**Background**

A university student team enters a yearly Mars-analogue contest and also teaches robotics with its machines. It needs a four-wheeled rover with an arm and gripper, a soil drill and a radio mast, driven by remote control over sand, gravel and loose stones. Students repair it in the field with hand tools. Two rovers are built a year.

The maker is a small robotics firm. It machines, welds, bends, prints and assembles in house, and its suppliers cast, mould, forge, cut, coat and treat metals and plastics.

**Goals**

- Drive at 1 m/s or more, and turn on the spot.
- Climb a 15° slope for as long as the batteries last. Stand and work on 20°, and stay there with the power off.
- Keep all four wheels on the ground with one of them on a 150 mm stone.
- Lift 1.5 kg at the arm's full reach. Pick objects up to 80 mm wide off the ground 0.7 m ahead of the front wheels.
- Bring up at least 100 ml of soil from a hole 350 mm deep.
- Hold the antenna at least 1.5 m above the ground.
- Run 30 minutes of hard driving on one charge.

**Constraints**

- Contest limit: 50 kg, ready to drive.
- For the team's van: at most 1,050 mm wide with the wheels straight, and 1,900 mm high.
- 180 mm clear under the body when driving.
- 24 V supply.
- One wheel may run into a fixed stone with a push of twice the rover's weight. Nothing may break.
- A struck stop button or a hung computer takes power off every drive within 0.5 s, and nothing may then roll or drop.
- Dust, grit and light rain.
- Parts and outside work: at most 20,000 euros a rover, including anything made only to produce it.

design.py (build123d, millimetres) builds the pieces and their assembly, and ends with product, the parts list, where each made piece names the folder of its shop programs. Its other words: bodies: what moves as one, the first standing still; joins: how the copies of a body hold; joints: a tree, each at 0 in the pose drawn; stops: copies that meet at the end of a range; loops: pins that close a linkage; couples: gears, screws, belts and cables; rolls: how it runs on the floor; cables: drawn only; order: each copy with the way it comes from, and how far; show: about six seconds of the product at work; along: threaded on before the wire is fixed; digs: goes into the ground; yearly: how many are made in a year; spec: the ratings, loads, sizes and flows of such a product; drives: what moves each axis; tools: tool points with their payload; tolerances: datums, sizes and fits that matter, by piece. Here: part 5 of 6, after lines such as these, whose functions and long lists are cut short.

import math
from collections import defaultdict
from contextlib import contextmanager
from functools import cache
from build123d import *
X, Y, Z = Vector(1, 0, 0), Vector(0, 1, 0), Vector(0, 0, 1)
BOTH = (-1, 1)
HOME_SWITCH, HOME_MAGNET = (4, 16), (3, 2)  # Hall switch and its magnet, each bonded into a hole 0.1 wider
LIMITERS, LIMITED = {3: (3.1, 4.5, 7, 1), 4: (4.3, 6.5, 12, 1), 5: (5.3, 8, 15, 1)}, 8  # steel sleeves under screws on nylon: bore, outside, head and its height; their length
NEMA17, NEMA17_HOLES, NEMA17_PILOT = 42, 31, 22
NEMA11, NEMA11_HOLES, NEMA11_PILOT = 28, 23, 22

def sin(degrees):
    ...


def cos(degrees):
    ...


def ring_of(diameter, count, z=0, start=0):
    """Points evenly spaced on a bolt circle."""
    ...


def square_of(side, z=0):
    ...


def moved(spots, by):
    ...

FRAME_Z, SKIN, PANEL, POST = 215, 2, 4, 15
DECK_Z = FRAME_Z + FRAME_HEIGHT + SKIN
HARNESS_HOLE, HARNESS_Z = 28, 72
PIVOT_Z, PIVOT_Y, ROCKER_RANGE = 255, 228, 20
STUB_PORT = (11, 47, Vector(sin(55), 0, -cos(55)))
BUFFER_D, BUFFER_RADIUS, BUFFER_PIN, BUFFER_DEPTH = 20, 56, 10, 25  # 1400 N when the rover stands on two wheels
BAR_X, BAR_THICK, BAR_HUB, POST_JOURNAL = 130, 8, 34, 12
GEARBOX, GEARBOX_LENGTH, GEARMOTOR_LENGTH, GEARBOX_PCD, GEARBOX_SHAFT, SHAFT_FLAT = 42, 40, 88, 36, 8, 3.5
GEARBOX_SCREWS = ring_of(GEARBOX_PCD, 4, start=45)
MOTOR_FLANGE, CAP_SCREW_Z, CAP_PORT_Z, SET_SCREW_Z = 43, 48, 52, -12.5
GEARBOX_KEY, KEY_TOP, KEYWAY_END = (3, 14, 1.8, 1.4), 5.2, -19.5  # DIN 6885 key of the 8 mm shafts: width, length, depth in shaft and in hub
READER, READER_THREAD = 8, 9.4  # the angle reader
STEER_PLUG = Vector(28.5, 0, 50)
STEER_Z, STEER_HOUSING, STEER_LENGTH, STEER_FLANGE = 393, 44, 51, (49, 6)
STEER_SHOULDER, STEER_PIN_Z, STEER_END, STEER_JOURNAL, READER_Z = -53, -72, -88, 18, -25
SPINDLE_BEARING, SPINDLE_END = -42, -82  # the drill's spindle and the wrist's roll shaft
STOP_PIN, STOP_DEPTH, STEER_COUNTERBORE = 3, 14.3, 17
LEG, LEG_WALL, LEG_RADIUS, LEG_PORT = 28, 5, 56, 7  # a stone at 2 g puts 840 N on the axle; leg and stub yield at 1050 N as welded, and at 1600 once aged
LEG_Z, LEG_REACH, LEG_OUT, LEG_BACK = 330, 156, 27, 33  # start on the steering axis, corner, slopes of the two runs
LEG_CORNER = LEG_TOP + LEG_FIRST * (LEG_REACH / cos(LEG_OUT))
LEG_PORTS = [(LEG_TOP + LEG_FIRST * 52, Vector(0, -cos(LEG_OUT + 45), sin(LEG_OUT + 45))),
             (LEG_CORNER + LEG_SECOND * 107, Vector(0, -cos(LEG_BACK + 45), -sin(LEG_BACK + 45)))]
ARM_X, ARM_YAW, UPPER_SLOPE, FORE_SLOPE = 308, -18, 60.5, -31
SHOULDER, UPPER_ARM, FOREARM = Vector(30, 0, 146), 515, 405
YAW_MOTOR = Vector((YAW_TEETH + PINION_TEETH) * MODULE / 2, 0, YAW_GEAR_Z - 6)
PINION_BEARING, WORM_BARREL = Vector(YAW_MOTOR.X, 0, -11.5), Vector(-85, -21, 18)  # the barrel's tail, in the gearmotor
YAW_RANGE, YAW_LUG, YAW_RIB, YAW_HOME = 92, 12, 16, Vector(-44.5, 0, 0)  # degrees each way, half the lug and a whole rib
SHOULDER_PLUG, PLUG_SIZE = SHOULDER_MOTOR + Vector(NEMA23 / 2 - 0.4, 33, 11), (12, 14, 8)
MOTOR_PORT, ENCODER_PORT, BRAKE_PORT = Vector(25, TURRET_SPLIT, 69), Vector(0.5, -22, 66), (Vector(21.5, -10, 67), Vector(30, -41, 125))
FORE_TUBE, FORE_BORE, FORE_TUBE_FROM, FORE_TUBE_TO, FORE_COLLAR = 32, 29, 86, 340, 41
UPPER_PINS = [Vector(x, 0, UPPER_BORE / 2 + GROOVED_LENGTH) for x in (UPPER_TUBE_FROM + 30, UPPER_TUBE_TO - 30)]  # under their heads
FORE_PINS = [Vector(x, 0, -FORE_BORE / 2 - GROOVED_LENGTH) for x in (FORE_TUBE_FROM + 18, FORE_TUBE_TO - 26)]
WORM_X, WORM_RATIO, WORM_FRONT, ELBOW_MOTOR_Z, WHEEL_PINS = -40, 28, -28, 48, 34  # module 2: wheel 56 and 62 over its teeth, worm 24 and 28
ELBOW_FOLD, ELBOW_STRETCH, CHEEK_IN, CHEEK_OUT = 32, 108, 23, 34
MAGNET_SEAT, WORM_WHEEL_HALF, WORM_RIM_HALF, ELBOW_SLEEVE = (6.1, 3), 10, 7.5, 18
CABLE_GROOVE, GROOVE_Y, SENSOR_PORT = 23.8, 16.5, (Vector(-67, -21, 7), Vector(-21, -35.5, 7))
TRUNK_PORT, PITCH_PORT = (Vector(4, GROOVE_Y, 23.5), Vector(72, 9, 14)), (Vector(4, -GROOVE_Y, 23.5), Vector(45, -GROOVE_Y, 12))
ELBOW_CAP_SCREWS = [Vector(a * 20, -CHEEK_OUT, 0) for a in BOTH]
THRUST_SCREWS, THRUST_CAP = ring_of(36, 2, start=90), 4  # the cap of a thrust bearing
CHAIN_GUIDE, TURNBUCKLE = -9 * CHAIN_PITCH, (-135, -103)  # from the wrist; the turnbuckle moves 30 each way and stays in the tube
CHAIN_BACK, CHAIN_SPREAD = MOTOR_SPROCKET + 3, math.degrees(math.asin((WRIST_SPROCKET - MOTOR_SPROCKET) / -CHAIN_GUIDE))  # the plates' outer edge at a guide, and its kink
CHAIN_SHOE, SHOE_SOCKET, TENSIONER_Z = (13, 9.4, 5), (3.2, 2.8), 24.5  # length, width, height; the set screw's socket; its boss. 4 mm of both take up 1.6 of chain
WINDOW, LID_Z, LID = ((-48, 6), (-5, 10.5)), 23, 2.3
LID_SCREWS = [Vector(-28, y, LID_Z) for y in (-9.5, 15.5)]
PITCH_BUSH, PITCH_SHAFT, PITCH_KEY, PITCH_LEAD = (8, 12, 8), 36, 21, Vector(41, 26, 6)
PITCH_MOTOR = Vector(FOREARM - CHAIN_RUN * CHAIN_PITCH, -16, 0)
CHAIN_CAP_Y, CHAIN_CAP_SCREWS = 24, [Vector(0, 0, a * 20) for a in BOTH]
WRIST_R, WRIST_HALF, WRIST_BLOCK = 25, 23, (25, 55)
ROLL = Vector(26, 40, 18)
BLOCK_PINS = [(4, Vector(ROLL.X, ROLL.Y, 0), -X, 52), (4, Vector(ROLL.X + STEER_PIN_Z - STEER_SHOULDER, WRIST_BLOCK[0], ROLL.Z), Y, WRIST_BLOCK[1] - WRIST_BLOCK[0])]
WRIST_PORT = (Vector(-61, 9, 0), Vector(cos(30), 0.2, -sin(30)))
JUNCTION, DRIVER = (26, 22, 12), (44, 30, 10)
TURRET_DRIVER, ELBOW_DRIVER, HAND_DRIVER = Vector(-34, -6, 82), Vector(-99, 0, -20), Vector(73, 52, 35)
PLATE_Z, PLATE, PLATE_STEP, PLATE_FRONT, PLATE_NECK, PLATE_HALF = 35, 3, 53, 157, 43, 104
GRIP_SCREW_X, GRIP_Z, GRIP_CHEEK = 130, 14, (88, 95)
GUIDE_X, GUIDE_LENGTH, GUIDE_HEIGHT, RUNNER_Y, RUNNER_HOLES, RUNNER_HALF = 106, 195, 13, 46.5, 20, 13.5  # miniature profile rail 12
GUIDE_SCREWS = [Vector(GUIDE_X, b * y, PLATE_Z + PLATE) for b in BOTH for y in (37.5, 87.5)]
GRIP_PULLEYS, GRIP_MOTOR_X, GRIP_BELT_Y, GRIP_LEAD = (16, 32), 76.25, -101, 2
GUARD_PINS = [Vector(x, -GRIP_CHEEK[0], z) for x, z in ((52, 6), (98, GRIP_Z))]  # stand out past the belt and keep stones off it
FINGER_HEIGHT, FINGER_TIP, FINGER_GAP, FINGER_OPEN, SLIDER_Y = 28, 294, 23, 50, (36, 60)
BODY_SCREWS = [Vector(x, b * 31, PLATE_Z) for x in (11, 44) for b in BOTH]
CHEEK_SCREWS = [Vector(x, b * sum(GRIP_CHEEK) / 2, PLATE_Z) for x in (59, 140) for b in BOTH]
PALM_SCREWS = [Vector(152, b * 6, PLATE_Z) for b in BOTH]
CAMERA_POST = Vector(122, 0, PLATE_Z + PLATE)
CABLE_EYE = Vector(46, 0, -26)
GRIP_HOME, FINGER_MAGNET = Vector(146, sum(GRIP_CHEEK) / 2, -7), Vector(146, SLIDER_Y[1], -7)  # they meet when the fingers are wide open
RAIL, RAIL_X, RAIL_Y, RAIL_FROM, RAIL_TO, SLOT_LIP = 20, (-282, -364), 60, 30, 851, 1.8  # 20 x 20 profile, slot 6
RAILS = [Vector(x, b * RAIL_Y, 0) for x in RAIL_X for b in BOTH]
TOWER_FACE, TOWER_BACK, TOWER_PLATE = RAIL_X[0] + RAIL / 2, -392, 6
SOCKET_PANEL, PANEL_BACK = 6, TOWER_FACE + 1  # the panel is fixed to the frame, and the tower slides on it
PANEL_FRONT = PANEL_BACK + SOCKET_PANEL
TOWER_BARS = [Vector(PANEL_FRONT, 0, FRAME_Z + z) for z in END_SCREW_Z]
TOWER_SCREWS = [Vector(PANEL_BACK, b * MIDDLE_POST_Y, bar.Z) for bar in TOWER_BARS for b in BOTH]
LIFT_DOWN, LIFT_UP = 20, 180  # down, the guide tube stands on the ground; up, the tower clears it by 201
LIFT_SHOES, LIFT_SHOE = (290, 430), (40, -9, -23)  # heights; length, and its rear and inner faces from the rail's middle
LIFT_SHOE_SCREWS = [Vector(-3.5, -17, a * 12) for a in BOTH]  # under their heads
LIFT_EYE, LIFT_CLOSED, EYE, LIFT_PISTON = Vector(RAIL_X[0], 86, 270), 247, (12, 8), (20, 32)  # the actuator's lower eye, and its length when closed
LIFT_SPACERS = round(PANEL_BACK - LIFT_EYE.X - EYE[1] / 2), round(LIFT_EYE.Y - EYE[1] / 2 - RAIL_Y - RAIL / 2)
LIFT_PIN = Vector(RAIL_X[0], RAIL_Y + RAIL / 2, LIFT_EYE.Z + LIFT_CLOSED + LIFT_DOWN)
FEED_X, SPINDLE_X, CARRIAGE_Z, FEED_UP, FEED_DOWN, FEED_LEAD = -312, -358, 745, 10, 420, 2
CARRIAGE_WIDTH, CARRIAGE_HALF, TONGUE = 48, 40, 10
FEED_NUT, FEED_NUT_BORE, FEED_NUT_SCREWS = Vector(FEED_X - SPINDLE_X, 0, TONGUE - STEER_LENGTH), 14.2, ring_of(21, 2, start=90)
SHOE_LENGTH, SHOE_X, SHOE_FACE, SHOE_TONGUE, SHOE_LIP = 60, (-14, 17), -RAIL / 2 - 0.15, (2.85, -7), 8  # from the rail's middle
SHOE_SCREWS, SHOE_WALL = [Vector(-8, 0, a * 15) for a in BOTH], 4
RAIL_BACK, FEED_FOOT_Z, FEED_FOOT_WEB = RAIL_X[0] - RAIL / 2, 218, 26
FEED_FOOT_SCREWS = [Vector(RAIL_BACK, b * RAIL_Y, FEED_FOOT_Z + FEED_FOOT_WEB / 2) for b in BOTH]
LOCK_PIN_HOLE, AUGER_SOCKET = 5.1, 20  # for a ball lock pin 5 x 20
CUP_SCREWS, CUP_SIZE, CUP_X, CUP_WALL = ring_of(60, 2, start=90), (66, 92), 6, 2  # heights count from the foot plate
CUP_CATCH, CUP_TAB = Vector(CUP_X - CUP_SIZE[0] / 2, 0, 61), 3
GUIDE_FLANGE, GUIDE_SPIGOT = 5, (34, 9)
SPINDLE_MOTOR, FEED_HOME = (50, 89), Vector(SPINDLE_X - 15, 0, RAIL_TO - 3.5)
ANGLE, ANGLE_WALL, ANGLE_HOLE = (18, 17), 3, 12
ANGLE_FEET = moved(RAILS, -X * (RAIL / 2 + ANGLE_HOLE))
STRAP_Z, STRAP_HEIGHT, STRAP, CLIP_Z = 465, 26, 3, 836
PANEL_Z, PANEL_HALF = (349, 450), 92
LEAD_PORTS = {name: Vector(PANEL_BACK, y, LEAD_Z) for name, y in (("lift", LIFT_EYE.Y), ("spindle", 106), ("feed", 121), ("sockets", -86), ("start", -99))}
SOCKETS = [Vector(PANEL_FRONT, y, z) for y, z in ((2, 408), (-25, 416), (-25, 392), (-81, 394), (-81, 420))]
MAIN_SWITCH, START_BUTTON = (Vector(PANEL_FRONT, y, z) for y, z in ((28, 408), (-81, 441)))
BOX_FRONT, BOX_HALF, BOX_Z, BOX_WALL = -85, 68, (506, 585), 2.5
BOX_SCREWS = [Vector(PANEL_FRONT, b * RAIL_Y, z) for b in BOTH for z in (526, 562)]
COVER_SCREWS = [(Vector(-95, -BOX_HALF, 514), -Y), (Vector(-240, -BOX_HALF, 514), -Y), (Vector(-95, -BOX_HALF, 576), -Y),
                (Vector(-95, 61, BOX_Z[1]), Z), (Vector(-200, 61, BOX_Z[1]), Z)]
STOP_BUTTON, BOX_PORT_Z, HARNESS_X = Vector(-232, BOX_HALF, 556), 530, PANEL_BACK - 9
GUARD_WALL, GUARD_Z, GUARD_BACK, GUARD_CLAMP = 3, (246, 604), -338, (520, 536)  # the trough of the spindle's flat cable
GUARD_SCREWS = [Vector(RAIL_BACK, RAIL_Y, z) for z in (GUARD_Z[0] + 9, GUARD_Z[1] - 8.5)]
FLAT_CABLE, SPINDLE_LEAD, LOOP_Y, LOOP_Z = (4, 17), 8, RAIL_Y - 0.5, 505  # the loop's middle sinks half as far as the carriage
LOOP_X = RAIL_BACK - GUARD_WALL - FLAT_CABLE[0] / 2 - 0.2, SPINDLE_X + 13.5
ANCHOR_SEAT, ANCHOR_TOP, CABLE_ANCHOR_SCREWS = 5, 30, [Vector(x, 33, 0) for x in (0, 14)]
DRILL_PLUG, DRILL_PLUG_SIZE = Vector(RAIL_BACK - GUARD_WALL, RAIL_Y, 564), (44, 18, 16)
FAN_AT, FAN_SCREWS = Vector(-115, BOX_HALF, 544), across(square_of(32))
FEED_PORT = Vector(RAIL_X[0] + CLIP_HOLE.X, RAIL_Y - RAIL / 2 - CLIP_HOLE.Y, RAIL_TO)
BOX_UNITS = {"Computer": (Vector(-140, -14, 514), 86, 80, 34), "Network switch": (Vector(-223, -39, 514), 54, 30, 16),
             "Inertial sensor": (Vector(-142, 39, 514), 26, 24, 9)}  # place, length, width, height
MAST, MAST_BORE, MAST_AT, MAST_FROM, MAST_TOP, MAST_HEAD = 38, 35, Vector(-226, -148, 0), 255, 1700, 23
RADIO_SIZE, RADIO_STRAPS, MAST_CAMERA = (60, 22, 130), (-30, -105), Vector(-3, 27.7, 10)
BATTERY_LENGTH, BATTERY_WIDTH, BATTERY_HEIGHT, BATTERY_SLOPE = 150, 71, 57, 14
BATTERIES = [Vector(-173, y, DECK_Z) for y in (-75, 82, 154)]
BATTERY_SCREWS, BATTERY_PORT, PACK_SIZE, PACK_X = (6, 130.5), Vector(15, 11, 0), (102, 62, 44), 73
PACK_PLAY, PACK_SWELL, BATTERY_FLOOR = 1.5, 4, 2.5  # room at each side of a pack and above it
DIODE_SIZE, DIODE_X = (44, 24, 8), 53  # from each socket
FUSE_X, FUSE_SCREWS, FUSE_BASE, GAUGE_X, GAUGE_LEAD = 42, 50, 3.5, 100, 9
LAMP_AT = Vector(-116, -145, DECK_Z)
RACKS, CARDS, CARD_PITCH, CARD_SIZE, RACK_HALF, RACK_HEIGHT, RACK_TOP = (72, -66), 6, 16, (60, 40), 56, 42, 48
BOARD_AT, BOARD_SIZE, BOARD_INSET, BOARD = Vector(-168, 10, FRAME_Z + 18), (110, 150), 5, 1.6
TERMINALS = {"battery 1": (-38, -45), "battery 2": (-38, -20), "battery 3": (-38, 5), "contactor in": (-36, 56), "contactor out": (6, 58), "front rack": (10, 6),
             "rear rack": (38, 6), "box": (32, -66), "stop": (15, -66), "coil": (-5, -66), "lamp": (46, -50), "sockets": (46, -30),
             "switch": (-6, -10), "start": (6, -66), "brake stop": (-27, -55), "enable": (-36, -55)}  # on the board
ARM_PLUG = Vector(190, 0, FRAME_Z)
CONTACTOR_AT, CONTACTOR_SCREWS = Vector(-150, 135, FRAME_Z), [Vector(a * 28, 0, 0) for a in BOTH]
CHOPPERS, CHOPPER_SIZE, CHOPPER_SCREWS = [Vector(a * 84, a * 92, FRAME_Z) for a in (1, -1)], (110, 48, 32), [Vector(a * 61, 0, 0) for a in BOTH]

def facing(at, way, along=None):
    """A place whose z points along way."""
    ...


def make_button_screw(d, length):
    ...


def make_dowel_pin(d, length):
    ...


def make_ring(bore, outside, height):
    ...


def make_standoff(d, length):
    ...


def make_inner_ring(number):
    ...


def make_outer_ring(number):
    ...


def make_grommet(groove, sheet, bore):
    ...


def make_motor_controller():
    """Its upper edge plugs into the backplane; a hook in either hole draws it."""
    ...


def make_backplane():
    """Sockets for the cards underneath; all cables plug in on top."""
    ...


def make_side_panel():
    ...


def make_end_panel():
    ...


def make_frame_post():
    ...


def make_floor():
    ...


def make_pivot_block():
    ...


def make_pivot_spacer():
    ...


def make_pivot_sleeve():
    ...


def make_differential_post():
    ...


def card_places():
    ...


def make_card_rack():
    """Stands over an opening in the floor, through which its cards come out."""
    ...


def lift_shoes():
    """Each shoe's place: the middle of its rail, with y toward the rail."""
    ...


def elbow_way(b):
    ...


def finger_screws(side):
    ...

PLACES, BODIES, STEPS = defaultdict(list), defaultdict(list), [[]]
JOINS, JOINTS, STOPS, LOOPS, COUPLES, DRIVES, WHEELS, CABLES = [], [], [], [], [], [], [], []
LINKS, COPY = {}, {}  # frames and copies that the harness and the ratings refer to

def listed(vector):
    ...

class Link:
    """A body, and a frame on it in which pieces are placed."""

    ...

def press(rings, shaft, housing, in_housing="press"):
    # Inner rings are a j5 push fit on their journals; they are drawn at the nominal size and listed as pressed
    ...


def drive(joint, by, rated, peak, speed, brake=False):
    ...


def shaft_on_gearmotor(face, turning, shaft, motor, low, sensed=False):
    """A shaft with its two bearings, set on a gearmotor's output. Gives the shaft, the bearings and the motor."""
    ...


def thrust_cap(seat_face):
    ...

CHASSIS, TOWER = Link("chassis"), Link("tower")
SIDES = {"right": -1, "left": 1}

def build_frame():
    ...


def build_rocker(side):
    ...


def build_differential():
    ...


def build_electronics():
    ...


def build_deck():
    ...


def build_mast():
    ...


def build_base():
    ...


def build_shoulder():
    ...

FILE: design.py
def build_elbow():
    elbow = LINKS["elbow"] = LINKS["upper arm"].at(Pos(UPPER_ARM, 0, 0))
    fore = LINKS["forearm"] = elbow.at(Rot(0, UPPER_SLOPE - FORE_SLOPE, 0), "forearm")
    mount = elbow.at(Pos(WORM_X, 0, 0))
    worm = mount.at(body="worm")
    with elbow.group("elbow housing", X, 60):
        housing = elbow.fit("Elbow housing", glue="Upper tube-1")
        mount.inserts(3, square_of(NEMA17_HOLES, ELBOW_MOTOR_Z), Z, housing)
        mount.inserts(4, moved(THRUST_SCREWS, Z * WORM_FRONT), -Z, housing)
        elbow.inserts(3, ELBOW_CAP_SCREWS, -Y, housing)
        elbow.fit("Joint driver", facing(ELBOW_DRIVER, Z, Y), glue=housing)
        rings = mount.bearing("30-8", WORM_FRONT, -Z, "worm", "upper arm")  # takes the worm's thrust of up to 1400 N
        thrust_cap(mount.at(Pos(0, 0, WORM_FRONT)))
        with mount.group("elbow drive", Z, 90):
            motor = mount.at(Pos(0, 0, ELBOW_MOTOR_Z - 22)).unit("Elbow motor", "Elbow motor shaft", "worm", Z)
            screw = worm.fit("Worm", way=-Z)
            worm.set_screw(4, 4, SHAFT_FLAT, 18)
        press([rings], screw, housing, "glue")
        mount.several("Cap screw M3x40", square_of(NEMA17_HOLES, ELBOW_MOTOR_Z + 34), Z)
        worm.several("Washer M5", [(0, 0, WORM_FRONT)], -Z)
        worm.several("Button screw M5x10", [(0, 0, WORM_FRONT - 1)], -Z)
    LINKS["upper arm"].several("Grooved pin", UPPER_PINS[1:], Z, 15, press=housing)
    axis, fixed = fore.at(facing((0, 0, 0), Y, X)), elbow.at(facing((0, 0, 0), Y, X))
    face = fore.at(facing(PITCH_MOTOR, -Y, X))
    sprocket = fore.at(facing((PITCH_MOTOR.X, 0, 0), Y, X))
    with elbow.group("forearm root", X, 90):
        root = fore.fit("Forearm root")
        fore.inserts(3, moved(CHAIN_CAP_SCREWS, (PITCH_MOTOR.X, CHAIN_CAP_Y, 0)), Y, root)
        with axis.group("worm wheel", Vector(-1, 1, 0), 80):
            wheel = axis.fit("Worm wheel")
            for b in BOTH:
                fixed.several("Grease case", [(0, 0, 0)], Z * b, 20, X, glue=housing)
        axis.put(pins := [axis.copy("Dowel pin 5x40", Location(spot)) for spot in ring_of(WHEEL_PINS, 3, -20)], Z, 50)
        JOINS.extend([pin, wheel, "press"] for pin in pins)
        face.fit("Pitch bush", Pos(0, 0, -9), travel=60, glue=root)  # with the 688 in the cap, it keeps the chain's pull off the gearbox
        COPY["pitch motor"] = face.unit("Pitch motor", "Pitch motor shaft", "pitch rotor", Z, 90)
        sprocket.several("Cap screw M3x12", ring_of(24, 4, PITCH_MOTOR.Y + 6, 45), Z)
        rotor = face.at(body="pitch rotor")
        rotor.fit("Sprocket key", Pos(KEY_TOP - 3, 0, -PITCH_KEY), X, 5)
        COPY["motor sprocket"] = sprocket.at(body="pitch rotor").fit("Motor sprocket")
        sprocket.at(body="pitch rotor").set_screw(3, 3, KEY_TOP, 6.5)
        rotor.fit("Magnet 6x3", Pos(0, 0, -PITCH_SHAFT - 3), -Z, 30, glue=COPY["pitch motor"][1])
        with sprocket.group("chain cap", Z, 30):
            cap = fore.fit("Chain cap", Pos(PITCH_MOTOR.X, 0, 0))
            press([sprocket.bearing("688", CHAIN_CAP_Y - 9, -Z, "pitch rotor", "forearm")], COPY["pitch motor"][1], cap, "glue")
            sprocket.fit("Angle sensor", facing((0, 0, CHAIN_CAP_Y + 2.2), -Z, X), travel=10, glue=cap)  # the sprocket turns 171 degrees each way
        fore.several("Button screw M3x8", moved(CHAIN_CAP_SCREWS, (PITCH_MOTOR.X, CHAIN_CAP_Y + 3, 0)), Y)
    for b in BOTH:
        axis.several("Elbow sleeve", [Z * b * WORM_WHEEL_HALF], Z * b)
    rings = [fixed.bearing("6802", z, way, "forearm", "upper arm") for z, way in ((-CHEEK_IN - 7, -Z), (CHEEK_IN + 2, Z))]
    shaft = axis.fit("Elbow shaft", way=-Z)
    press(rings, shaft, housing, "glue")
    axis.fit("Magnet 6x3", Pos(0, 0, -CHEEK_IN - 9), -Z, glue=shaft)  # the grade that is magnetised across its diameter
    axis.several("Shaft washer", [(0, 0, CHEEK_IN + 7)], Z)
    axis.several("Button screw M5x14", [(0, 0, CHEEK_IN + 10)], Z)
    cover = elbow.at(facing((0, -CHEEK_OUT, 0), -Y, X))
    with cover.group("elbow cap", Z, 30):
        cap = cover.fit("Elbow cap")
        cover.fit("Angle sensor", facing((0, 0, 3), -Z, X), -Z, glue=cap)
    elbow.several("Button screw M3x8", moved(ELBOW_CAP_SCREWS, -Y * 3), -Y)
    tube = fore.fit("Forearm tube", facing((FORE_TUBE_FROM, 0, 0), X, Z), X, glue=root)
    fore.several("Grooved pin", FORE_PINS[:1], -Z, 15, press=root)
    fore.fit("Cable duct", way=X, travel=240, glue=tube)
    elbow.joint("elbow", "forearm", -Y, (-ELBOW_FOLD, ELBOW_STRETCH))
    mount.joint("elbow worm", "worm", Z)
    face.joint("pitch motor", "pitch rotor", Z)
    COUPLES.append({"follows": "elbow worm", "drive": "elbow", "ratio": WORM_RATIO, "between": [screw, wheel], "unit": True})
    drive("elbow", motor, 30, 38, 20)  # 0.085 N m at 3360 rpm x 36 x 0.8 x 28 x 0.45; the worm locks itself


def build_wrist():
    end = LINKS["knuckle"] = LINKS["forearm"].at(Pos(FOREARM, 0, 0))
    wrist = LINKS["wrist"] = end.at(body="wrist")
    fixed = end.at(facing((0, 0, 0), Y, X))
    axis = fixed.at(body="wrist")
    with end.group("wrist knuckle", X, 60):
        knuckle = end.fit("Wrist knuckle", glue="Forearm tube-1")
        end.inserts(3, LID_SCREWS, Z, knuckle)
        for b in BOTH:
            guide = end.at(facing((CHAIN_GUIDE, 0, 0), Z * b, X))
            guide.inserts(3, [(0, 0, TENSIONER_Z)], Z, knuckle)
            shoe = guide.copy("Chain shoe", Pos(0, 0, CHAIN_BACK))
            STEPS[-1].append({"put": [shoe], "path": [listed(end.way(way) * travel) for way, travel in ((Z * -b, 12), (X, 20), (Z, 40))]})
            guide.several("Set screw M3x10", [(0, 0, CHAIN_BACK + CHAIN_SHOE[2] - SHOE_SOCKET[1] + 10)], Z, 15)
        sprocket = wrist.copy("Wrist sprocket", facing((0, 0, 0), Y, Z))
        STEPS[-1].append({"put": [sprocket], "path": [listed(wrist.way(Vector(-sin(52), 0, cos(52))) * 28), listed(wrist.way(Z) * 40)]})
        rings = [fixed.bearing("6801", z, way, "wrist", "forearm") for z, way in ((-19, -Z), (WRIST_HALF - 5, Z))]
        shaft = axis.fit("Wrist shaft", way=-Z, travel=90)
        press(rings, shaft, knuckle, "glue")
        wrist.fit("Dowel pin 3x16", Pos(0, 6.5, -8), travel=40, press=shaft)
        fixed.fit("Wrist plug", Pos(0, 0, -WRIST_HALF), -Z, press=knuckle)
        axis.fit("Wrist spacer", Pos(0, 0, WRIST_HALF))
        with wrist.group("wrist block", Y, 80):
            wrist.inserts(4, [BLOCK_PINS[1][1]], -Y, wrist.fit("Wrist block"))
        wrist.fit("Dowel pin 4x45", facing((-22.5, ROLL.Y, 0), X), X, 60, press=shaft)
    LINKS["forearm"].several("Grooved pin", FORE_PINS[1:], -Z, 15, press=knuckle)
    chain = LINKS["forearm"].copy("Wrist chain", facing((PITCH_MOTOR.X, 0, 0), Y, X))
    STEPS[-1].append({"put": [chain], "in_place": "threaded"})
    end.fit("Chain lid", travel=20)
    end.several("Countersunk screw M3x8", moved(LID_SCREWS, Z * LID), Z, 20)
    end.joint("wrist pitch", "wrist", -Y, (-90, 90))
    COUPLES.append({"follows": "pitch motor", "drive": "wrist pitch", "between": [COPY["motor sprocket"], sprocket], "belt": chain})
    drive("wrist pitch", COPY["pitch motor"], 10, 12, 30, brake=True)  # 0.03 N m x 318 x 0.6 x 1.9 x 0.95


def build_gripper():
    wrist = LINKS["wrist"]
    hand = LINKS["gripper"] = wrist.at(Location(ROLL), "gripper")
    face = hand.at(facing((PLATE_STEP, 0, 0), X, Y))
    lead = hand.at(Pos(GRIP_SCREW_X, 0, GRIP_Z))
    screw_link = lead.at(body="grip screw")
    fingers = {b: hand.at(Pos(0, 0, GRIP_Z), side + " finger") for side, b in SIDES.items()}
    with hand.group("gripper", X, 60):
        body = hand.fit("Gripper body")
        hand.inserts(3, BODY_SCREWS, Z, body)
        face.inserts(3, GEARBOX_SCREWS, Z, body)
        face.inserts(READER, [(0, -STEER_HOUSING / 2, READER_Z)], -Y, body)
        with face.group("roll drive", Z, 100):
            shaft, rings, roll_motor = shaft_on_gearmotor(face, "wrist", "Roll shaft", "Roll motor", SPINDLE_BEARING, sensed=True)
        press(rings, shaft, body, "glue")
        face.several("Cap screw M3x10", moved(GEARBOX_SCREWS, Z * 4), Z)
        face.several("Magnet reader", [(0, READER_THREAD - STEER_HOUSING / 2, READER_Z)], -Y, 25)
        plate = COPY["gripper plate"] = hand.fit("Gripper plate")
        hand.several("Countersunk screw M3x8", moved(BODY_SCREWS, Z * PLATE), Z)
        hand.fit("Joint driver", facing(HAND_DRIVER, -Z, Y), -Z, glue=plate)
        post = hand.fit("Camera post", Location(CAMERA_POST), glue=plate)
        hand.fit("Hand camera", facing(CAMERA_POST + Vector(-7, 0, 35), X, Y), glue=post)
        runners = [finger.copy("Guide runner", facing((GUIDE_X, b * RUNNER_Y, PLATE_Z - GRIP_Z), -Z, X)) for b, finger in fingers.items()]
        hand.put([hand.copy("Guide rail", facing((GUIDE_X, 0, PLATE_Z), -Z, X)), *runners], Y, 220)
        hand.several("Countersunk screw M4x8", GUIDE_SCREWS, Z)
        with hand.group("finger slide", -Z, 80):
            nuts = {side: fingers[b].copy("Finger nut", facing((GRIP_SCREW_X, b * SLIDER_Y[0], 0), Y * b)) for side, b in SIDES.items()}
            screw = screw_link.put([screw_link.copy("Grip screw", facing((0, 0, 0), Y, X)), *nuts.values()], Z, 0)[0]
            for side, b in SIDES.items():
                finger = fingers[b].fit(side.capitalize() + " finger", way=Y * b, travel=90, glue=nuts[side])
                fingers[b].limiters(3, finger_screws(b), -Z, finger)
            fingers[1].several("Magnet 3x2", [FINGER_MAGNET - Y * HOME_MAGNET[1]], Y, 10, glue=finger)
            for b, piece in ((-1, "Near cheek"), (1, "Far cheek")):
                with hand.group(piece.lower(), Y * b, 40):
                    cheek = hand.fit(piece)
                    hand.inserts(3, [spot for spot in CHEEK_SCREWS if spot.Y * b > 0], Z, cheek)
                    if b < 0:
                        hand.several("Dowel pin 4x24", GUARD_PINS, -Y, 30, press=cheek)
                    press([lead.at(facing((0, 0, 0), Y * b)).bearing("685", GRIP_CHEEK[0], -Z, "grip screw", "gripper")], screw, cheek, "glue")
            hand.fit("Home switch", Location(GRIP_HOME), -Z, 20, glue=cheek)
            motor_face = hand.at(facing((GRIP_MOTOR_X, -GRIP_CHEEK[0], GRIP_Z), Y, X))
            motor = motor_face.unit("Grip motor", "Grip motor shaft", "grip rotor", Z, 30)
            motor_face.several("Cap screw M2.5x10", square_of(NEMA11_HOLES, GRIP_CHEEK[0] - GRIP_CHEEK[1]), -Z)
            pulleys = []
            for piece, x, turning in (("Grip motor pulley", GRIP_MOTOR_X, "grip rotor"), ("Grip screw pulley", GRIP_SCREW_X, "grip screw")):
                pulley = hand.at(facing((x, GRIP_BELT_Y, GRIP_Z), -Y, X), turning)
                pulleys.append(pulley.fit(piece))
                pulley.set_screw(3, 4, 2, 7.5)
            belt = hand.copy("Grip belt", facing((GRIP_MOTOR_X, GRIP_BELT_Y, GRIP_Z), Y, X))
            STEPS[-1].append({"put": [belt], "in_place": "threaded"})  # endless: it is laid over the pulleys and tensioned by shifting the motor
        hand.several("Countersunk screw M3x8", moved(CHEEK_SCREWS, Z * PLATE), Z)
        for b, finger in fingers.items():
            finger.several("Cap screw M3x12", moved(finger_screws(b), -Z * LIMITERS[3][3]), -Z)
        with hand.group("palm", X, 40):
            palm = hand.fit("Palm")
            hand.inserts(3, PALM_SCREWS, Z, palm)
            hand.fit("Range sensor", facing((PLATE_FRONT - 0.7, 0, -4), X, Y), -X, glue=palm)
        hand.several("Countersunk screw M3x8", moved(PALM_SCREWS, Z * PLATE), Z)
    wrist.several("Cap screw M4x25", [BLOCK_PINS[1][1] + Y * (BLOCK_PINS[1][3] - 4.5)], Y, 40)  # fitted, through the roll shaft
    wrist.joint("wrist roll", "gripper", X, (-180, 180), at=ROLL)
    for side, b in SIDES.items():
        lead.joint(side + " finger", side + " finger", Y * b, (-FINGER_GAP, FINGER_OPEN - FINGER_GAP), "slide")
    lead.joint("grip screw", "grip screw", Y)
    motor_face.joint("grip motor", "grip rotor", Z)
    COUPLES.extend([{"follows": "grip screw", "drive": "left finger", "ratio": -360 / GRIP_LEAD, "between": [screw, nuts["left"]], "unit": True},
                    {"follows": "right finger", "drive": "grip screw", "ratio": -GRIP_LEAD / 360, "between": [nuts["right"], screw], "unit": True},
                    {"follows": "grip motor", "drive": "grip screw", "between": pulleys, "belt": belt}])
    drive("wrist roll", roll_motor, 3, 4.5, 60, brake=True)  # 0.02 N m x 231 x 0.65
    drive("left finger", motor, 80, 90, 7.5)  # each finger; the gap closes at 15 mm a second


def slot_screws(link, piece, spots, way, wall):
    """Screws through a wall into nuts in a rail's slot; spots lie on the rail's face."""
    link.several(piece, moved(spots, way * wall), way, 15 + 3 * wall)


def slot_nuts(spots, way):
    for spot in sorted(spots, key=lambda spot: spot.Z):
        TOWER.fit("Slot nut", facing(spot - way * SLOT_LIP, way, Z), travel=RAIL_TO + 10 - spot.Z)


def feed_stop(at):
    """A large washer on each rear rail, which the shoes meet."""
    z = CARRIAGE_Z - STEER_LENGTH / 2 - at - math.copysign((SHOE_LENGTH + 15) / 2, at)
    for b in BOTH:
        spots = [Vector(RAIL_X[1], b * (RAIL_Y - RAIL / 2), z)]
        slot_nuts(spots, Y * -b)
        COPY["feed stop", at] = TOWER.several("Large washer M5", spots, Y * -b, 8)[0]
        slot_screws(TOWER, "Button screw M5x6", spots, Y * -b, 1.2)


def build_panel():
    for bar in TOWER_BARS:
        CHASSIS.fit("Tower bar", Location(bar), -X, 40)
    with CHASSIS.group("socket panel", -X, 60):
        panel = CHASSIS.fit("Socket panel")
        CHASSIS.several("Panel socket", SOCKETS, X, 20)
        CHASSIS.several("Main switch", [MAIN_SWITCH], X, 20)
        CHASSIS.several("Start button", [START_BUTTON], X, 20)
        CHASSIS.several("Socket nut", moved(SOCKETS + [MAIN_SWITCH, START_BUTTON], -X * SOCKET_PANEL), -X, 20, along=Z)
        for name, port in LEAD_PORTS.items():
            CHASSIS.several("Stub bush" if name == "spindle" else "Cable bush", [port], X, 20, glue=panel)
        build_box()
    CHASSIS.several("Cap screw M5x40", TOWER_SCREWS, -X)


def stand_rails(rails):
    """Each with its angle bracket, on the foot plate."""
    for at in rails:
        rail, spot = TOWER.at(Location(at + Z * RAIL_FROM)), Vector(-RAIL / 2, 0, ANGLE_HOLE)
        with rail.group(f"tower rail {RAILS.index(at) + 1}", Z, 60):
            rail.fit("Tower rail")
            rail.fit("Slot nut", facing(spot + X * SLOT_LIP, -X, Z), -Z, 25)
            rail.fit("Angle bracket", Pos(-RAIL / 2, 0, 0), -X, 20)
            slot_screws(rail, "Button screw M5x8", [spot], -X, ANGLE_WALL)
    feet = [ANGLE_FEET[RAILS.index(at)] for at in rails]
    TOWER.several("Button screw M5x16", moved(rails + feet, Z * (RAIL_FROM - TOWER_PLATE)), -Z)
    TOWER.several("Nut M5", moved(feet, Z * (RAIL_FROM + ANGLE_WALL)), Z, 25, along=Y)

def build_drill():
    face = LINKS["carriage"] = Link("carriage", Pos(SPINDLE_X, 0, CARRIAGE_Z))
    feed = Link("feed screw", Pos(FEED_X, 0, 0))
    foot, thrust = TOWER.at(Pos(SPINDLE_X, 0, RAIL_FROM)), TOWER.at(Pos(FEED_X, 0, FEED_FOOT_Z))
    strap_screws = {b: [Vector(x, b * (RAIL_Y + RAIL / 2), STRAP_Z) for x in RAIL_X] for b in BOTH}
    clip = Vector(RAIL_X[0], RAIL_Y - RAIL / 2, CLIP_Z)
    with TOWER.group("drill tower", -X, 250):
        TOWER.fit("Foot plate", Pos(0, 0, RAIL_FROM - TOWER_PLATE))
        stand_rails(RAILS[:2])
        slot_nuts(FEED_FOOT_SCREWS + GUARD_SCREWS, -X)
        with TOWER.group("feed foot", -X, 60):
            holder = TOWER.fit("Feed foot")
            TOWER.limiters(5, moved(FEED_FOOT_SCREWS, -X * LIMITED), -X, holder)
            thrust.inserts(4, THRUST_SCREWS, -Z, holder)
            thrust_rings = thrust.bearing("608", 0, -Z, feed.body, TOWER.body)
            thrust_cap(thrust)
        slot_screws(TOWER, "Button screw M5x14", FEED_FOOT_SCREWS, -X, LIMITED + LIMITERS[5][3])
        guard = TOWER.fit("Cable guard", way=-X)
        TOWER.several("Large washer M5", moved(GUARD_SCREWS, -X * GUARD_WALL), -X, 20)
        slot_screws(TOWER, "Button screw M5x10", GUARD_SCREWS, -X, GUARD_WALL + 1.2)
        TOWER.fit("Drill plug", facing(DRILL_PLUG, -X, Z), -X, 30, glue=guard)
        stand_rails(RAILS[2:])
        with foot.group("guide tube", -X, 100):
            foot.inserts(4, [CUP_CATCH], -X, foot.fit("Guide tube"))
        foot.several("Thumb screw", moved(CUP_SCREWS, Z * GUIDE_FLANGE), Z, 15)
        foot.fit("Sample cup", way=-X)
        foot.several("Thumb screw", [CUP_CATCH - X * CUP_TAB], -X, 20)
        slot_nuts([clip], -Y)
        for b in BOTH:
            slot_nuts(strap_screws[b] + [LIFT_PIN] * (b > 0), Y * b)
        feed_stop(FEED_DOWN)
        with face.group("carriage", Z, 850):
            carriage = face.fit("Carriage")
            for b in BOTH:
                shoe = face.at(Pos(RAIL_X[1] - SPINDLE_X, b * RAIL_Y, -STEER_LENGTH / 2) * Rot(90 - 90 * b, 0, 0))
                COPY["shoe"] = shoe.fit("Shoe", way=Y)
                shoe.several("Cap screw M4x12", moved(SHOE_SCREWS, Y * (CARRIAGE_HALF - RAIL_Y + SHOE_WALL)), Y)
            face.fit("Cable anchor", travel=30)
            face.several("Cap screw M3x10", moved(CABLE_ANCHOR_SCREWS, Z * ANCHOR_SEAT), Z)
            head = face.at(Rot(0, 0, 90))
            with head.group("spindle drive", Z, 120):
                spindle, rings, spindle_motor = shaft_on_gearmotor(head, "auger", "Spindle shaft", "Spindle gearmotor", SPINDLE_BEARING)
                face.fit("Magnet 3x2", Pos(FEED_HOME.X - SPINDLE_X, 0, SPINDLE_MOTOR[1]), travel=10, glue=spindle_motor[0])
            press(rings, spindle, carriage, "glue")
            face.several("Set screw M5x6", [(0.5 - CARRIAGE_WIDTH / 2, 0, SET_SCREW_Z)], -X, 12)
            face.several("Cap screw M3x40", moved(GEARBOX_SCREWS, Z * (STEER_COUNTERBORE - STEER_LENGTH)), -Z)
            auger = head.at(body="auger")
            COPY["auger"] = auger.fit("Auger", way=-Z)
            auger.fit("Lock pin", facing((AUGER_SOCKET / 2, 0, STEER_PIN_Z), X, Z), X, 35, snap=[COPY["auger"], spindle])
            nut = face.at(Location(FEED_NUT))
            screw, feed_nut = face.put([feed.copy("Feed screw"), nut.copy("Feed nut")], Z, 620)
            nut.several("Cap screw M3x12", moved(FEED_NUT_SCREWS, Z * 4), Z)
        press([thrust_rings], screw, holder, "glue")
        feed_stop(-FEED_UP)
        feed.several("Washer M5", [(0, 0, FEED_FOOT_Z)], -Z, 20)
        feed.several("Button screw M5x10", [(0, 0, FEED_FOOT_Z - 1)], -Z, 20)
        TOWER.fit("Cable clip", Location(clip + Z * 4) * Rot(180, 0, 0), -Y, 30)
        slot_screws(TOWER, "Cap screw M5x10", [clip], -Y, 5)
        coupling = feed.at(Pos(0, 0, RAIL_TO - 22))
        coupling.fit("Feed coupling")
        top = TOWER.at(Pos(FEED_X, 0, RAIL_TO + TOWER_PLATE))
        with top.group("tower top", Z, 40):
            plate = TOWER.fit("Top plate", Pos(0, 0, RAIL_TO))
            TOWER.several("Cable bush", [FEED_PORT], Z, 15, glue=plate)
            TOWER.fit("Home switch", facing(FEED_HOME + Z * HOME_SWITCH[1], -Z), travel=20, glue=plate)
            feed_motor = top.unit("Feed motor", "Feed motor shaft", feed.body, Z)
            top.several("Cap screw M3x10", square_of(NEMA17_HOLES, -TOWER_PLATE), -Z)
        TOWER.several("Button screw M5x16", moved(RAILS, Z * (RAIL_TO + TOWER_PLATE)), Z)
        coupling.set_screw(4, 5, 5, -6)
        coupling.set_screw(4, 6, 2, 8)
        TOWER.fit("Tower strap", Pos(0, 0, STRAP_Z), -X, 130)
        for b in BOTH:
            slot_screws(TOWER, "Button screw M5x8", strap_screws[b], Y * b, STRAP)
    TOWER.joint("drill feed", "carriage", -Z, (-FEED_UP, FEED_DOWN), "slide", at=(RAIL_X[1], 0, CARRIAGE_Z - STEER_LENGTH / 2))
    STOPS.extend({"joint": "drill feed", "at": at, "between": [COPY["shoe"], COPY["feed stop", at]]} for at in (-FEED_UP, FEED_DOWN))
    TOWER.joint("feed screw", feed.body, Z, at=(FEED_X, 0, FEED_FOOT_Z))
    face.joint("drill spindle", "auger", -Z)
    COUPLES.append({"follows": "feed screw", "drive": "drill feed", "ratio": 360 / FEED_LEAD, "between": [screw, feed_nut], "unit": True})
    drive("drill feed", feed_motor, 100, 150, 10)  # 0.12 to 0.18 N m on a 2 mm lead at 27%; its card limits the motor to 0.9 A
    drive("drill spindle", spindle_motor, 4.8, 14, 3000)  # 0.53 N m x 10 x 0.9 at 500 rpm; loose soil climbs from about 330


def build_lift():
    """The tower is held against the panel; the shoes are set into its front rails from between them, below the sockets, and the upper ones slid up."""
    for place in lift_shoes():
        shoe = CHASSIS.at(place)
        down = [Z * (PANEL_Z[0] - shoe.point().Z)] * (shoe.point().Z > PANEL_Z[0])
        STEPS[-1].append({"put": [shoe.copy("Lift shoe")], "path": [listed(move) for move in down + [shoe.way(-Y) * 18, -X * 130]]})
        shoe.several("Cap screw M4x20", LIFT_SHOE_SCREWS, -X, 130)
    eye, (lower, upper) = CHASSIS.at(Location(LIFT_EYE)), LIFT_SPACERS
    eye.several(f"Spacer 5x{lower}", [X * (EYE[1] / 2 + lower)], -X, 20)
    TOWER.several(f"Spacer 5x{upper}", [LIFT_PIN], Y, 20)
    actuator = eye.put([eye.copy("Lift actuator"), eye.at(body=TOWER.body).copy("Lift actuator rod", Pos(0, 0, LIFT_DOWN))], Y, 60)
    eye.several("Cap screw M5x20", [-X * EYE[1] / 2], -X, 30)
    TOWER.several("Cap screw M5x25", [LIFT_PIN + Y * (upper + EYE[1])], Y, 30)
    CHASSIS.joint("tower lift", TOWER.body, Z, (-LIFT_DOWN, LIFT_UP), "slide", at=(RAIL_X[0], 0, sum(LIFT_SHOES) / 2))
    STOPS.extend({"joint": "tower lift", "at": at, "between": actuator[::-1]} for at in (-LIFT_DOWN, LIFT_UP))
    drive("tower lift", actuator, 150, 200, 10)  # the tower weighs 55 N; the screw locks itself against the feed's thrust


def build_box():
    with CHASSIS.group("box tray", X, 30):
        tray = CHASSIS.fit("Box tray")
        for at, way in COVER_SCREWS:
            CHASSIS.inserts(3, [at - way * BOX_WALL], way, tray)
        CHASSIS.several("Fan", [FAN_AT - Y * 3], -Y, 30, along=X)
        CHASSIS.several("Button screw M3x16", moved(FAN_SCREWS, FAN_AT), Y, 25)
        CHASSIS.several("Nut M3", moved(FAN_SCREWS, FAN_AT - Y * 13), -Y, 15, along=X)
    CHASSIS.several("Button screw M5x10", moved(BOX_SCREWS, X * 5), X, 30)
    for name, (at, length, _, _) in BOX_UNITS.items():
        CHASSIS.fit(name, Location(at), travel=80)
        CHASSIS.several("Tapping screw 2.9x9.5", [at + Vector(a * (length / 2 + 4), 0, 2) for a in BOTH], Z, 80)
    CHASSIS.several("Stop button", [STOP_BUTTON], Y)
    CHASSIS.several("Stop button nut", [STOP_BUTTON - Y * 3], -Y, 45)
    CHASSIS.fit("Box cover", travel=90)
    for at, way in COVER_SCREWS:
        CHASSIS.several("Button screw M3x8", [at], way, 15)


build_frame()
build_electronics()
for side in SIDES:
    build_rocker(side)
build_differential()
build_deck()
build_base()
build_shoulder()
build_elbow()
build_wrist()
build_gripper()
build_panel()
build_drill()
build_lift()
build_mast()


# ---------------------------------------------------------------- harness
#
# Rails
#   24 V battery  three 22.2 V packs, each through a 25 A fuse and an ideal diode, so that none charges another and an empty socket is dead
#   24 V control  battery rail through a 3 A fuse and the main switch: both converters and the stop circuit; 2 A
#   24 V enable   battery rail through a 2.6 A fuse, the stop relay and the stop button's second contact: every driver's torque-off input and every brake; 1.3 A
#   24 V drives   battery rail through the contactor; a 30 A fuse to each backplane; a chopper on each burns what braking gives back,
#                 together 200 W for good and 660 W for 10 s: 20 degrees downhill at full speed give 140 W, all wheels at peak torque 620
#                 front rack 24 A with all its drives at their rating, rear rack 14.5 A driving or 15.5 A drilling, which is done parked
#                 peak torque flows in the phases at low speed: each corner card draws 5 A at most and the arm 10, so a rack stays under 30 A
#   12 V          converter on the power board, 4 A: computer with its fan, network switch with the radio's supply, panel sockets
#   5 V           converter on the power board, 1 A: watchdog, inertial sensor, cameras, range sensor; each driver feeds its own sensors
# Drivers, all on the CAN bus: cards of 15 A (40 A peak) in the racks, and two-axis boards of 5 A in the arm
#   front rack 1, 2, 5, 6  front steering and wheel motors, 3.3 A each, with Hall sensors, angle readers and the wheels' brakes; corner cables
#   rear rack 1, 2, 5, 6   rear steering and wheel motors, likewise
#   front rack 3           base motor, 1.5 A, its encoder and home switch; own cables
#   front rack 4           feeder of the arm's trunk, which has seven cores: 24 V, enable, CAN and a screened USB pair
#   rear rack 3, 4         drill feed motor, 1.3 A but held to 0.9 A, with home switch, and spindle motor, 14 A rated and 40 A peak; through the drill plug. The spindle's phases
#                          have the plug's three 40 A contacts and cores of 2.5 mm2, in a flat cable 4 x 17 where they follow the carriage
#   rear backplane         lift actuator, 0.6 A, which has its own driver; own cable
#   turret board           shoulder motor, 2.8 A, encoder and brake, which is held open on half its voltage
#   elbow board            elbow motor, 2.6 A, and pitch motor, 1.5 A with brake, each with its angle sensor
#   gripper board          roll motor, 0.6 A, with brake and angle reader; grip motor, 0.67 A, with home switch; camera and range sensor on USB
#   computer               mast camera and the trunk on USB, inertial sensor, CAN, heartbeat, state of the enable rail, Ethernet to the switch and on to the radio
# The trunk is threaded with bare crimp contacts, which then click into their keyed housings. A sensor's lead joins the cable of the motor beside it.
# Stop circuit: the stop button and the watchdog's transistor lie in series with the coils of the contactor and the stop relay, which the start button
# pulls in and the contactor's auxiliary contact holds. If the button is struck or the heartbeat misses 0.3 s, both drop until the next start.
# The enable rail then goes dead, even while wheels running downhill still feed the racks: the drivers let go, the brakes of wheels, shoulder and wrist
# close, and the worms and screws hold the rest. A card also closes its brake if its rail passes 30 V. The lamp burns while the drives have power.
# The cards and the board's blade fuses come out downward, through three hatches in the belly.

def on(link, *spots):
    return [(link.body, link.point(spot)) for spot in spots]


def cable(d, *runs):
    """Leads a cable through the corners of its runs, each rounded to 3.3 diameters."""
    bodies, spots = zip(*[corner for run in runs for corner in run])
    ways = [(b - a).normalized() for a, b in zip(spots, spots[1:])]
    through = [(bodies[0], spots[0], ways[0])]
    for body, spot, before, after in zip(bodies[1:], spots[1:], ways, ways[1:]):
        angle, radius = before.get_angle(after), 3.3 * d
        if angle < 0.5:
            through.append((body, spot, after))
            continue
        inward, start = (after - before * after.dot(before)).normalized(), spot - before * radius * math.tan(math.radians(angle / 2))
        steps = math.ceil(angle / 50)
        for turn in (angle * k / steps for k in range(steps + 1)):
            through.append((body, start + (before * sin(turn) + inward * (1 - cos(turn))) * radius, before * cos(turn) + inward * sin(turn)))
    through.append((bodies[-1], spots[-1], ways[-1]))
    CABLES.append({"d": d, "finish": "black rubber", "through": [[body, listed(spot), listed(way)] for body, spot, way in through]})


def rise(spot, z):
    """From a plug that faces up or down, straight to the height z."""
    return on(CHASSIS, spot, (spot.X, spot.Y, z))


def card(rack, number, end=0):
    """A plug on the backplane: at either end of a row for that card's motor, in its middle for supply and bus."""
    return card_places()[number - 1] + Vector(RACKS[rack] + 16 * end, 4.4, FRAME_Z + SKIN + RACK_TOP)


def terminal(name):
    return BOARD_AT + Vector(*TERMINALS[name], BOARD)


def wire_corner(end, side):
    a, b, name = (1 if end == "front" else -1), SIDES[side], f"{end} {side}"
    face, stub, leg = (LINKS[f"{name} {part}"] for part in ("steering", "stub", "leg"))
    rocker, along = Link(face.body), LINKS[name + " tube"].way(Z)
    inboard = math.copysign(1, leg.way(Y).dot(face.way(Y)))
    _, port_z, port_way = STUB_PORT

    def to_corner(lane):
        plug, pivot = card(end == "rear", {(-1, 1): 1, (-1, -1): 2, (1, -1): 5, (1, 1): 6}[b, lane], -a), Vector(a * 2.1, b * (PIVOT_Y + 1.5), PIVOT_Z + lane * 2.1)
        port = Vector(0, lane * inboard * 2.2, port_z)
        return (rise(plug, 300) + on(CHASSIS, (a * 10, plug.Y + b * 8, 300), (pivot.X, b * (64 + 6 * lane), pivot.Z))
                + on(rocker, pivot, pivot + along * 100) + on(stub, port + Z * 60, port, port + port_way * (30 if lane > 0 else 40)))
    cable(4, to_corner(1), on(face, STEER_PLUG + Vector(0, -inboard * 2.2, -30), STEER_PLUG - Y * inboard * 2.2))
    (entry, entry_way), (outlet, _) = LEG_PORTS
    bight = [(74, inboard * 34, 10), (54, inboard * 78, 16)]  # 210 free; the far stop needs 135
    apex, half = (LEG_BACK - LEG_OUT) / 2, 90 - (LEG_BACK + LEG_OUT) / 2
    centre = LEG_CORNER - Y.rotate(Axis.X, apex) * LEG_RADIUS / cos(half)
    bend = [centre + Y.rotate(Axis.X, apex + half * k / 4) * LEG_RADIUS for k in (3, 1, -1, -3)]
    cable(4, to_corner(-1), on(face, *bight),
          on(leg, entry + entry_way * 62, entry, *bend, outlet), on(LINKS[name + " drive"], (MOTOR_FLANGE / 2, 0, CAP_PORT_Z)))
    climb = [Vector(25 * cos(angle), -inboard * 25 * sin(angle), z) for angle, z in ((160, 8), (115, 14), (70, 20))]
    cable(2, on(face, (-29.6, 0, READER_Z), (-39, 0, READER_Z), (-33, 0, -8), *climb, STEER_PLUG + Vector(-2, -inboard * 6.5, -24), STEER_PLUG + Vector(-2, -inboard * 6.5, 0)))


def wire_arm():
    turret, upper, elbow, fore, knuckle, hand = (LINKS[name] for name in ("turret", "upper arm", "elbow", "forearm", "knuckle", "gripper"))
    top, hole_z, base = ARM_PLUG + Z * JUNCTION[2], FRAME_Z + HARNESS_Z, CHASSIS.at(Pos(ARM_X, 0, DECK_Z))
    cable(6, rise(card(0, 4, 1), 290), on(CHASSIS, (BAR_X, 18, 290)), rise(top + Vector(-7, 6, 0), 290)[::-1])
    tail = base.point(YAW_MOTOR + Vector(WORM_BARREL.X, -WORM_BARREL.Y - 12, -WORM_BARREL.Z - 3))
    cable(4, rise(card(0, 3, 1), 280), on(CHASSIS, (BAR_X, -16, 280), (175, -8, 304), (215, 8, tail.Z), (255, 8, tail.Z), tail))
    home = base.point(YAW_HOME - Z * HOME_SWITCH[1])
    cable(2, rise(card(0, 3, 1) - X * 6, 286), on(CHASSIS, (BAR_X, -20, 286), (215, -7, 292)), on(CHASSIS, (256, -7, 292), (home.X, 0, 303), home))
    face, rim = TURRET_DRIVER + X * DRIVER[2], TURRET_DRIVER + Vector(DRIVER[2] / 2, 3, DRIVER[0] / 2)
    cable(7, rise(top + X * 7, hole_z), on(CHASSIS, (ARM_X, 0, hole_z)), on(turret, (0, 0, 84), (face.X, 0, 84)))
    cable(4, on(turret, (face.X, -9, MOTOR_PORT.Z + 2), MOTOR_PORT - Y * 31, MOTOR_PORT + Y * 24, (28, 68, 66), SHOULDER_PLUG + Vector(PLUG_SIZE[2] / 2, 0, -30), SHOULDER_PLUG + Vector(PLUG_SIZE[2] / 2, 0, -PLUG_SIZE[1] / 2)))
    cable(2.5, on(turret, (face.X, -13, ENCODER_PORT.Z), ENCODER_PORT + Y * 9, ENCODER_PORT - Y * 48.5, (ENCODER_PORT.X, -70.5, 140), (SHOULDER.X - NEMA17 / 2, -70.5, 140)))
    cable(2.5, on(turret, (face.X, -7, 62.5), *BRAKE_PORT))
    coil = [(125 + 21 * k, 16.5 * sin(90 * k), 16.5 * cos(90 * k)) for k in range(9)]  # gives 60 of slack when the arm is lowered
    cable(6, on(turret, rim, rim + Z * 22, (-16, 0, 172)), on(upper, (30.7, 0, 45), (60.7, 0, 0), (95, 0, 0), *coil),
          on(elbow, (-190, 0, 0), (-150, 0, -13), (ELBOW_DRIVER.X - DRIVER[1] / 2, 0, -13)))
    top = ELBOW_DRIVER + Z * DRIVER[2]
    cable(4, on(elbow, top + X * 7, top + Vector(7, 0, 14), (-76, 4, 22), (-76, 12, 64), (WORM_X - NEMA17 / 2 + 0.4, 12, 64)))
    cable(2, on(elbow, top + Vector(7, -12, 0), top + Vector(7, -12, 17), *SENSOR_PORT, SENSOR_PORT[1] + X * 13))

    def over_elbow(b):
        wound = [(1.06 * CABLE_GROOVE * cos(angle), b * GROOVE_Y, 1.06 * CABLE_GROOVE * sin(angle)) for angle in (80, 42)]
        return on(elbow, top + Vector(-11, b * 12, 0), (top.X - 11, b * 20, 40), *elbow_way(b), *wound) + on(fore, (-2.5, b * GROOVE_Y, 24.6))
    cable(4, over_elbow(-1), on(fore, PITCH_PORT[1], (40, -68, 12), PITCH_MOTOR + Vector(-15 * cos(20), -52, 15 * sin(20))))
    cable(2, on(fore, (PITCH_MOTOR.X - 8, PITCH_LEAD.Y, PITCH_LEAD.Z), PITCH_LEAD, (PITCH_LEAD.X, -60, PITCH_LEAD.Z), PITCH_MOTOR + Vector(-15 * cos(10), -44, 15 * sin(10))))
    under = HAND_DRIVER - Z * DRIVER[2]
    bight = [(90, -2, -48), (90, -42, -36), CABLE_EYE - Y * 42]  # 240 free up to the eye, for half a turn of roll each way at any pitch
    cable(5, over_elbow(1), on(fore, TRUNK_PORT[1], (98, 9, 0)), on(knuckle, WRIST_PORT[0], WRIST_PORT[0] + WRIST_PORT[1] * 75),
          on(hand, *bight, CABLE_EYE + Y * under.Y, (under.X, under.Y, 0), under))
    side = HAND_DRIVER - Y * DRIVER[0] / 2
    cable(4, on(hand, under + Vector(4, -12, 0), (77, 40, 0), (77, 14, 0)))
    cable(3, on(hand, side + Vector(-6, 0, -5), (67, -20, 30), (67, -32, 22), (67, 45 - GRIP_CHEEK[0], 22)))
    cable(2.5, on(hand, side + Vector(11, 0, -8), (84, 0, 17), (CAMERA_POST.X, 0, 17), CAMERA_POST + Z * 30))
    cable(2, on(hand, under + Vector(13, -7, 0), (86, 45, -19), (114, 0, -19), (132, 0, -19), (146, 0, -10), (PLATE_FRONT - 0.7, 0, -10)))
    cable(2, on(hand, under + Vector(13, 18, 0), (86, 70, -18), GRIP_HOME - Z * 11, GRIP_HOME))
    reader = Vector(PLATE_STEP + READER_Z, 0, -29.6)
    cable(2, on(hand, reader, reader - Z * 9, reader + Vector(0, 24, -9), (62, 44, -8), under + Vector(-11, -8, 0)))


def wire_tower():
    lanes = [Vector(0, spot.X, FRAME_Z + HARNESS_Z + spot.Y) for spot in [Vector()] + ring_of(17.5, 10)]

    def through_frame(lane, x, y):
        return on(CHASSIS, (x, y, 372), (x, lanes[lane].Y, 328), lanes[lane] + X * x, lanes[lane] - X * 238)

    def from_box(y, lane, *inside):
        return on(CHASSIS, *inside, (PANEL_FRONT + 16, y, BOX_PORT_Z), (HARNESS_X, y, BOX_PORT_Z)) + through_frame(lane, HARNESS_X, y)
    computer, length, width, _ = BOX_UNITS["Computer"]
    back = computer.X - length / 2
    hub, hub_length, hub_width, _ = BOX_UNITS["Network switch"]
    jacks = hub.Y + hub_width / 2
    cable(6, from_box(15.5, 0, (back, 22, 519), (-212, 22, 519)), rise(terminal("box"), lanes[0].Z)[::-1])
    cable(4, from_box(34, 1, STOP_BUTTON - Y * 42, STOP_BUTTON - Y * 58, STOP_BUTTON + Vector(30, -58, 0), (-202, 46, BOX_PORT_Z)), rise(terminal("stop"), 270)[::-1])
    second = STOP_BUTTON + Vector(-6, -42, 0)
    cable(3, from_box(-8, 6, second, (second.X, -8, second.Z), (second.X, -8, BOX_PORT_Z)), rise(terminal("brake stop"), 272)[::-1])
    cable(3, from_box(6, 4, (back, 6, 526), (-206, 6, 526)), on(CHASSIS, (-100, -2, 318)), rise(card(1, 4), 318)[::-1])
    cable(4, from_box(10, 3, (back, 14, 533), (-212, 14, 533)), on(CHASSIS, (-100, -14, 326), (90, -18, 304)), rise(ARM_PLUG + Vector(-4, -7, JUNCTION[2]), 300)[::-1])
    for d, b, run, end in ((5, -1, from_box(22, 2, (hub.X - 9, jacks, 521), (hub.X - 9, 22, BOX_PORT_Z)), (0, -MAST / 2, 12)), (3, 1, from_box(-3, 5, (back, -3, 534), (-212, -3, 534)), MAST_CAMERA + Vector(4, -5.5, 0))):
        lane = MAST_AT + Vector(-5, b * 3, FRAME_Z + 22)
        head = MAST_AT + Z * MAST_TOP
        cable(d, run, on(CHASSIS, (-218, -10, 283 + 4 * b), (-210, -80, 275 + 4 * b), (-172 - 4 * b, -108, 245), (-172 - 4 * b, lane.Y, lane.Z), lane, head + Vector(0, b * 3, -60),
                         head + Vector(0, b * 3 + 2, Vector(end).Z), head + Vector(end)))
    cable(4, on(CHASSIS, (back, 11, 520), (hub.X + 9, 11, 520), (hub.X + 9, jacks, 520)))  # each RJ45 plug has 18 or more of straight room
    cable(2.5, on(CHASSIS, (back, -28, 522), (hub.X + hub_length / 2, -28, 522)))
    cable(2.5, on(CHASSIS, computer + Vector(0, width / 2, 21), computer + Vector(0, 55, 21), computer + Vector(0, 55, 9)))
    cable(2, on(CHASSIS, FAN_AT + Vector(-20, -8, -13), (-170, 60, FAN_AT.Z - 13), (-170, computer.Y + width / 2, FAN_AT.Z - 13)))
    *backs, switch, start = moved(SOCKETS + [MAIN_SWITCH, START_BUTTON], -X * 11)
    cable(2.5, on(CHASSIS, backs[0] - Z * 3, backs[0] + Vector(-9, 0, -3)), through_frame(8, backs[0].X - 9, backs[0].Y), on(CHASSIS, (-215, -22, 276)), rise(terminal("sockets"), 276)[::-1])
    cable(3, on(CHASSIS, switch, switch - X * 11), through_frame(10, switch.X - 11, switch.Y), rise(terminal("switch"), 268)[::-1])
    for name, back, depth, z in (("sockets", backs[3] - Z * 3, 9, 282), ("start", start, 18, 264)):
        port = LEAD_PORTS[name]
        cable(2.5, on(CHASSIS, back, back - X * depth, (back.X - depth, port.Y, port.Z), port + X * 50), rise(terminal(name), z)[::-1])
    for a, b in ((backs[0], backs[1]), (backs[1], backs[2]), (backs[3], backs[4])):
        step = (b - a).normalized() * 3
        cable(2.5, on(CHASSIS, a + step, a + step - X * 9, b - step - X * 9, b - step))


def wire_drill():
    (length, width, height), (fixed, moving), carriage = DRILL_PLUG_SIZE, LOOP_X, LINKS["carriage"]
    top = DRILL_PLUG + Vector(-4, 0, length / 2)
    cable(4, on(TOWER, (FEED_X + 17, NEMA17 / 2 - 0.4, RAIL_TO + 27), FEED_PORT + Z * 27, FEED_PORT - Z * 40, top + Z * 170, top))
    cable(2, on(TOWER, FEED_HOME + Z * HOME_SWITCH[1], FEED_HOME + Z * 27, (FEED_X - NEMA17 / 2 + 0.4, 0, FEED_HOME.Z + 27)))
    x, radius = moving - SPINDLE_X, (fixed - moving) / 2
    splice = Vector(x, LOOP_Y, ANCHOR_TOP - 12)
    cable(SPINDLE_LEAD, on(carriage, (x, 20.4, 64), (x, LOOP_Y, 64), splice))
    loop = [(moving + radius - radius * cos(angle) / cos(22.5), LOOP_Y, LOOP_Z - radius * sin(angle) / cos(22.5)) for angle in (22.5, 67.5, 112.5, 157.5)]
    cable(FLAT_CABLE[0], on(carriage, splice, (x, LOOP_Y, ANCHOR_SEAT)), on(TOWER, *loop, (fixed, LOOP_Y, GUARD_CLAMP[0]), (fixed, LOOP_Y, DRILL_PLUG.Z - length / 2)))
    for name, d, number, z in (("spindle", SPINDLE_LEAD, 4, -10), ("feed", 4, 3, 12)):  # each hangs in a bight beside the tower, 60 longer than the lift needs
        out, port, near = DRILL_PLUG + Vector(-height / 2, width / 2, z), LEAD_PORTS[name], DRILL_PLUG.X - height / 2
        cable(d, on(TOWER, out, (near, port.Y, out.Z)), on(CHASSIS, (near - 54, port.Y, 440), (near - 54, port.Y, 230), (near, port.Y, 230), (near, port.Y, port.Z), port + X * 60),
              rise(card(1, number, -1), 300)[::-1])
    port = LEAD_PORTS["lift"]
    cable(4, on(CHASSIS, port - X, port + X * 60), rise(card(1, 6), 290)[::-1])


def wire_supply():
    for k, at in enumerate(BATTERIES):
        port, gauge = at + BATTERY_PORT, at + Vector(GAUGE_X, GAUGE_LEAD, BATTERY_HEIGHT - 1)
        cable(4, on(CHASSIS, at + Vector(FUSE_X + 14, 0, BATTERY_FLOOR + PACK_SIZE[2]), at + Vector(FUSE_X + 14, 0, BATTERY_HEIGHT)))
        cable(2, on(CHASSIS, gauge, gauge - Z * 7.5, (port.X, port.Y, gauge.Z - 7.5), port + Z * 16))  # across the plug, behind the fuse
        cable(4, on(CHASSIS, port + Vector(0, -3.6, BATTERY_HEIGHT), port + Vector(0, -3.6, 16)))  # from the fuse
        cable(4, on(CHASSIS, port + Vector(0, 3.6, 16), port + Vector(0, 3.6, 25), port + Vector(PACK_X - PACK_SIZE[0] / 2 - BATTERY_PORT.X, 3.6, 38)))  # return
        diode, z = port + Vector(DIODE_X, 0, -SKIN - DIODE_SIZE[2]), 302 + 6 * k
        cable(6, rise(port - Z * 12, 314), rise(diode - X * 12, 314)[::-1])
        bight = (diode.X + 24, port.Y - math.copysign(60, port.Y), z)  # lets the deck lift by 100
        cable(6, rise(diode + X * 12, z), on(CHASSIS, bight), rise(terminal(f"battery {k + 1}"), z)[::-1])
    for a, name in zip(BOTH, ("contactor in", "contactor out")):
        cable(7, rise(terminal(name), 305), rise(CONTACTOR_AT + Vector(a * 10, 0, 62), 305)[::-1])
    cable(3, rise(terminal("coil"), 262), on(CHASSIS, CONTACTOR_AT + Vector(-32, -66, 47), CONTACTOR_AT + Vector(0, -40, 30), CONTACTOR_AT + Vector(0, -20, 30)))
    cable(2.5, rise(terminal("lamp"), 290), on(CHASSIS, (-175, -110, 290)), rise(LAMP_AT - Z * 12, 290)[::-1])
    for rack, name, z, row in ((0, "front rack", 326, 6), (1, "rear rack", 296, 1)):
        cable(6, rise(terminal(name), z), rise(card(rack, 3), z)[::-1])
        cable(5, rise(card(rack, row), 284), rise(Vector(RACKS[rack], CHOPPERS[rack].Y, FRAME_Z + CHOPPER_SIZE[2]), 284)[::-1])
    cable(3, rise(terminal("enable"), 280), rise(card(1, 2), 280)[::-1])
    cable(4, rise(card(1, 5), 282), rise(card(0, 5), 282)[::-1])  # CAN and enable


for side in SIDES:
    wire_corner("front", side)
    wire_corner("rear", side)
wire_arm()
wire_tower()
wire_drill()
wire_supply()


def copies(name, piece):
    return [place * piece for place in PLACES[name]]


if __name__ == "__main__":
    assembly = Compound(children=[
        *copies("Floor", make_floor()),  # Floor
        *copies("Standoff M3x20", make_standoff(3, 20)),  # Standoff M3x20
        *copies("Frame post", make_frame_post()),  # Frame post
        *copies("Differential post", make_differential_post()),  # Differential post
        *copies("Pivot block", make_pivot_block()),  # Pivot block
        *copies("Button screw M4x10", make_button_screw(4, 10)),  # Button screw M4x10
        *copies("Dowel pin 10x50", make_dowel_pin(10, 50)),  # Dowel pin 10x50
        *copies("Rubber buffer", make_ring(BUFFER_PIN - 0.3, BUFFER_D, 20)),  # Rubber buffer
        *copies("Bearing 6005 inner ring", make_inner_ring("6005")),  # Bearing 6005 inner ring
        *copies("Bearing 6005 outer ring", make_outer_ring("6005")),  # Bearing 6005 outer ring
        *copies("Pivot spacer", make_pivot_spacer()),  # Pivot spacer
        *copies("Pivot sleeve", make_pivot_sleeve()),  # Pivot sleeve
        *copies("Side panel", make_side_panel()),  # Side panel
        *copies("Button screw M5x14", make_button_screw(5, 14)),  # Button screw M5x14
        *copies("End panel", make_end_panel()),  # End panel
        *copies("Frame grommet", make_grommet(HARNESS_HOLE, PANEL, 23.5)),  # Frame grommet
        *copies("Card rack", make_card_rack()),  # Card rack
        *copies("Backplane", make_backplane()),  # Backplane
        *copies("Feeder card", make_motor_controller()),  # Feeder card
        *copies("Motor controller", make_motor_controller()),  # Motor controller
